**1U blank panel for 19-inch racks**

**Who needs it and why**
- Installers and operators of audio, network and server racks have unused units to close.
- An open unit lets warm exhaust air return to the equipment's intakes, lets fingers and dirt in, and looks unfinished.

**Must fit (EIA-310 / IEC 60297)**
- Panel 482.6 mm wide, within 0.4 mm, and 43.65 mm high nominal; unit pitch 44.45 mm.
- Rail hole columns are 465.1 mm apart. Top and bottom holes of the unit are 31.75 mm apart.
- Clear opening between rails: 450 mm at least.
- The rack's own screws, up to M6, go into cage nuts or tapped holes. We don't supply them.
- Column spacing can be 1.5 mm over or under.

**Targets**
- Closes the whole unit, with no gap over 1.5 mm to the next panel.
- A 50 N push midway between the rails moves it 0.5 mm at most and leaves no lasting bend.
- Reaches no more than 15 mm behind the rail fronts, where cables may run.
- Weighs under 0.5 kg, as it ships in trade packs.
- One person fits or removes it from the front, with the rack running and neighbours in place.

**Environment and finish**
- Indoors, with exhaust air up to 50 °C behind it.
- Matt black, to match other rack panels. No rust in normal indoor use.
- Handled without gloves: no sharp edges.

**Volume and cost**
- 100,000 a year.
- A cheap product: buyers choose on price.

**Maker**
- A general rack and enclosure firm: welding, machining, laser cutting, painting, plating, presswork and assembly in house, with outside suppliers for mouldings, extrusions, castings and fasteners.

# The design

**What the push asks for**

The rack fixes the outline and the holes. What remains open is how to make a strip 482.6 mm long and under 44 mm high feel solid when someone leans on its middle.

I treat it as a beam resting on the two screw columns, 465.1 mm apart. That ignores any help from the clamped ends, so it overstates the sag. For 0.5 mm at 50 N in steel, the second moment of area must be at least 50 × 465.1³ / (48 × 205,000 × 0.5) = 1,020 mm⁴.

**Flat plate or channel**

A flat steel plate needs to be 6.6 mm thick to reach that figure, and then weighs about 1.1 kg. A flat aluminium plate needs 9.4 mm and weighs about 0.53 kg. Both miss the 0.5 kg limit and use far too much metal for a cheap product.

Folding the two long edges back puts thin metal where it works hardest. A moulded plastic channel would be light. With 3 mm walls and the full 15 mm behind the rails, though, it still sags over 7 mm at a modulus of 2,300 MPa, and warm exhaust air only softens it. An aluminium channel in 1.52 mm sheet, also using the full 15 mm, sags 0.55 mm. Thicker aluminium would pass, but it is the dearer metal.

So the panel is one piece of cold-rolled steel, DC01, 1.52 mm thick: a face, two flanges and a flat ear at each end.

**How deep the flanges go**

The channel is 13.16 mm deep from face to flange tips. Its second moment of area is about 1,400 mm⁴, against 13 mm⁴ for the flat face alone. The sag at 50 N is 50 × 465.1³ / (48 × 205,000 × 1,400) = 0.37 mm. At 11 mm deep it would be about 0.6 mm, which fails.

The bending moment in the middle is 50 × 465.1 / 4 = 5,810 N·mm. The flange tips lie about 10 mm from the neutral axis, so they see about 42 MPa.

**The ears and the sheet thickness**

The flanges have to stop before the rails, so the load crosses into each rail through flat sheet. This is the weak part of the panel.

For an upper limit, I take a beam that is equally stiff all along and held rigidly at the rails. The moment at the rail's edge is then 50 × 450 / 8 = 2,810 N·mm. On a section 43.5 mm wide and 1.52 mm thick that gives 168 MPa, against a typical yield of about 200 MPa. The softest DC01 may yield at 140 MPa, so this limit alone doesn't clear the ears. The moment fades between the rail's edge and the screws, so the slots do not govern. The flat ears flex far more easily than the channel, so the real stress is lower. In 1.2 mm sheet the limit rises to about 270 MPa and exceeds even the typical yield. The channel itself would still pass, at about 0.44 mm of sag, so the thicker sheet is margin for the ears.

**Getting from bend to flat ear**

The usual way to end a bend beside a flat tab is a relief notch. Here it would leave an opening at each corner of the face, in a product whose job is to close a hole.

Instead each bend runs out into the ear over 3.5 mm. The edge drops 2.32 mm, the outside bend radius, across that length. It stretches to at least √(3.5² + 2.32²) = 4.2 mm, so by 20% or a little more on average. The drop is steepest beside the flange: 1.70 mm in the first 1.75 mm, which stretches the outer face by about 39%, where DC01 is guaranteed only 28% in a tensile test. The drop must therefore be spread more evenly, or over a longer blend with shorter flanges, and a press trial must then show that soft DC01 bears it. A 2 mm blend would stretch it by about half and tear it.

The length is limited the other way by the rail. The flanges are 441.3 mm long, so the blends end 224.15 mm from the centre. The rail begins at 225 mm, which leaves 0.85 mm. The flanges themselves have 4.3 mm to spare at each end.

**Slots that forgive the rails**

Each ear has two slots, 9.53 × 6.35 mm, with the long way along the panel. Their centres are 465.94 mm apart across the panel and 31.75 mm apart in height.

After coating, a slot is 9.39 × 6.21 mm. An M6 screw has 3.39 mm of play along it and 0.21 mm across it. The panel therefore accepts hole columns from 462.6 to 469.3 mm apart.

Round holes large enough for a rail error of 1.5 mm would let the panel drop by up to 0.75 mm, nearly the whole gap to its neighbour. Slots give play only where it is needed. They leave 2.7 mm of metal to the long edge, more than the sheet's thickness, so the edge holds when the slot is punched.

**Height, with the paint counted**

Powder adds 0.07 mm to each face. The bare panel is 43.5 mm high, so the coated one is 43.64 mm. That leaves 0.81 mm to the next panel of the same height. A gasket would close it, but would add a part and a fitting step that the 1.5 mm limit does not call for.

**Two press strokes, then powder**

At 100,000 a year, dedicated dies pay. A turret punch and press brake would suit small batches, but they take several hits and two separate folds per panel.

- **Blanking.** A compound die cuts the outline and all four slots in one stroke, so no two cuts have to meet. The cut is about 1,200 mm long, and 1,200 × 1.52 × 300 MPa is about 550 kN. The panel lies across the coil, so both bends cross the rolling direction, which helps them resist cracking. Burrs fall on the back, inside the bends.
- **Folding.** A U-die raises both flanges in one stroke. The inside radius is 0.8 mm, about half the sheet thickness. Ear and flange-tip corners are rounded to 0.8 mm.
- **Finishing.** Edges are brushed, then the panel is degreased, phosphated and coated in matt black powder. It hangs by a slot, and the open channel drains freely.

**Bought parts and assembly**

Nothing is bought except coil, coating supplies and printed bags, and the factory joins nothing. The finished panel is tried on a rack gauge and bagged. The bag tells the installer to let the panel hang on its screws and centre it before tightening, and to add paint-piercing washers where the rack must be bonded.

The installer fits cage nuts if the rails need them, offers up the panel with its flanges inward, starts four screws, lets the panel hang on them, centres it and tightens. To remove it, the screws come out and the panel draws straight forward. The flanges clear the rail fronts after 11.64 mm.

**Check against the brief**

| Target | Verdict |
|---|---|
| Width 482.6 ± 0.4 mm | Met: 482.74 mm coated |
| Height 43.65 mm nominal | Met: 43.64 mm coated |
| Rail spacing ± 1.5 mm, M6 screws | Met: takes 2.5 mm under and 4.2 mm over |
| Opening of 450 mm | Met for entry: flanges 441.4 mm coated. To seat flat at the minimum opening, the panel must be centred |
| Gap of 1.5 mm at most | Met in holes tapped M6: 1.0 mm with two panels at opposite ends of their play. Missed at worst with M5 screws, at 2.0 mm, unless the installer levels the panels. Cage nuts float and need the same care. The bag therefore carries the step of letting each panel hang on its screws before tightening, which in tapped holes keeps the gap to 0.81 + 0.5 = 1.31 mm even with M5 beside M6. Before release, a trial must show whether cage nuts settle alike |
| Sag of 0.5 mm at 50 N | Met by calculation: 0.37 mm |
| No lasting bend at 50 N | To be tested: 42 MPa in the flanges, up to 168 MPa in rigidly held ears. As that is above the lowest yield of DC01, the ears' stress must first be worked out with their own flex counted |
| 15 mm behind the rails | Met: 11.64 mm |
| Under 0.5 kg | Met: about 0.36 kg of steel, plus a few grams of powder |
| Removal from the front | Met: four screws, no neighbour moved |
| Exhaust air at 50 °C | Met: steel, with a coat cured at about 190 °C |
| Matt black | Met in colour: matt black powder. The match to other rack panels must be checked on a coated sample |
| No rust, no sharp edges | To be tested: both rest on the brushing and on the coat at the cut edges |
| Cheap | Not costed: one piece, two press strokes, one coat |

**Trade-offs, one of them still open**

- The ears bend first if the panel is dropped on its end.
- The panel must be centred before tightening. Pushed fully to one side on M6 screws, with rails at the minimum opening, a blend overlaps the rail by about 0.4 mm at the nominal hole spacing, and the ear may not sit flat. This stays open until the flanges are short enough for the blends to clear the rail in every position.
- An M6 screw has only 0.21 mm of play in height, so badly spaced tapped holes could bind.
- The coat covers everything, so there is no bare earthing spot. Where bonding is required, the installer needs paint-piercing washers under the screw heads. Like the screws, they are not supplied with the panel.

design.py (build123d, millimetres) builds the pieces and their assembly, and ends with product, the parts list, where each made piece names the folder of its shop programs. Its other words: order: each copy with the way it comes from, and how far; stands: false if it is held, hung or bolted down; mounted: what a wall, door or bench holds; part_of: the larger machine; carries: the load of its use; yearly: how many are made in a year; spec: the ratings, loads, sizes and flows of such a product; tools: tool points with their payload.

FILE: design.py
from math import cos, radians, sin

from build123d import *


# The ears and their slots mate with the rails of a 19-inch rack, 1U (EIA-310).
WIDTH = 482.6
COAT = 0.07  # powder, on each face
HEIGHT = 43.64 - 2 * COAT  # bare steel; the coated panel stays within the standard's 43.65
SLOT_L, SLOT_W = 9.53, 6.35  # 3/8 x 1/4 inch, for rack screws up to M6
SLOT_PITCH_X = 465.94  # the slots take in the rails' hole columns, 465.1 apart
SLOT_PITCH_Y = 31.75  # the top and bottom holes of one unit
FLANGE_L = 441.3  # passes the opening of 450 between the rails

SHEET = 1.52  # 16 gauge
DEPTH = 13.16  # from the face to the flange tips
CORNER_R = 0.8  # all corners of the ears and flange tips
BEND_R = 0.8  # inside the channel
BLEND_L = 3.5  # each bend runs out into its ear, and is flat before the rail begins
BLEND_ANGLES = (90, 30, 0)  # how far the edge is rolled down, at even steps from flange to ear

BACK = DEPTH - SHEET  # the ears' bearing face, above the flange tips
OUTER_R = BEND_R + SHEET
FLAT_Y = HEIGHT / 2 - OUTER_R  # where the flat of the face ends
EAR_X = FLANGE_L / 2 + BLEND_L  # where the flat of an ear begins
BLEND = [(Plane.YZ.offset(FLANGE_L / 2 + BLEND_L * i / (len(BLEND_ANGLES) - 1)), angle)
         for i, angle in enumerate(BLEND_ANGLES)]


def rolled_edge(angle, under):
    """An arc across the blend, from the flat out to an edge that is rolled down by angle; under: its depth in the sheet."""
    a = radians(angle)
    start = (FLAT_Y, DEPTH - under)
    end = (HEIGHT / 2 - under * sin(a), DEPTH - OUTER_R * sin(a) / (1 + cos(a)) - under * cos(a))
    return TangentArc(start, end, tangent=(1, 0)) if angle else Line(start, end)


def make_panel():
    """A shallow channel with a flat, slotted ear at each end, lying face up on its flange tips."""
    with BuildPart() as panel:
        # One quarter: the face and a flange
        with BuildSketch(Plane.YZ) as channel:
            Rectangle(HEIGHT / 2, DEPTH, align=Align.MIN)
            Rectangle(HEIGHT / 2 - SHEET, BACK, align=Align.MIN, mode=Mode.SUBTRACT)
            fillet(channel.vertices().group_by(Axis.Y)[1].sort_by(Axis.X)[-1], BEND_R)
            fillet(channel.vertices().group_by(Axis.Y)[-1].sort_by(Axis.X)[-1], OUTER_R)
        extrude(amount=FLANGE_L / 2)
        fillet(panel.edges().filter_by(Axis.Y).group_by(Axis.Z)[0].sort_by(Axis.X)[-1], CORNER_R)

        # The ear and its slot
        with BuildSketch(Plane.XY.offset(BACK)) as ear:
            Rectangle(WIDTH / 2, FLAT_Y, align=Align.MIN)
            with Locations((EAR_X, 0)):
                Rectangle(WIDTH / 2 - EAR_X, HEIGHT / 2, align=Align.MIN)
            fillet(ear.vertices().group_by(Axis.X)[-1].sort_by(Axis.Y)[-1], CORNER_R)
            with Locations((SLOT_PITCH_X / 2, SLOT_PITCH_Y / 2)):
                SlotOverall(SLOT_L, SLOT_W, mode=Mode.SUBTRACT)
        extrude(amount=SHEET)

        # The blend from the bend into the ear
        for plane, angle in BLEND:
            with BuildSketch(plane):
                with BuildLine():
                    face, back = rolled_edge(angle, 0), rolled_edge(angle, SHEET)
                    Line(face @ 0, back @ 0)
                    Line(face @ 1, back @ 1)
                make_face()
        loft()

        mirror(about=Plane.YZ)
        mirror(about=Plane.XZ)  # the far flange is like the near one
    return panel.part


if __name__ == "__main__":
    assembly = Compound(children=[
        Location((0, 0, 0)) * make_panel(),  # Panel-1
    ])

product = {
    "name": "1U flanged steel blank panel",
    "yearly": 100000,
    "part_of": "19-inch rack",
    "pieces": {"Panel": {"folder": "panel", "material": "steel DC01", "finish": "#303335 paint"}},  # matt black powder coat
    "order": [{"put": ["Panel-1"]}],
    "stands": False,
    "mounted": ["Panel-1"],  # screwed to the rails by its ears
    "carries": [{"on": ["Panel-1"], "newtons": 50}],  # a push on the face, midway between the rails: 42 MPa, 0.4 of sag
    "spec": {
        "size": [WIDTH, HEIGHT, DEPTH],
        "grams": 360,
        "watts": 0,
        "mates": [["Panel-1", "rack 19 1U"]],
        "swap": {"pull": [0, 0, 1], "grip": "Panel-1", "tools": True},  # four loose screws, which belong to the rack, are undone first
    },
}
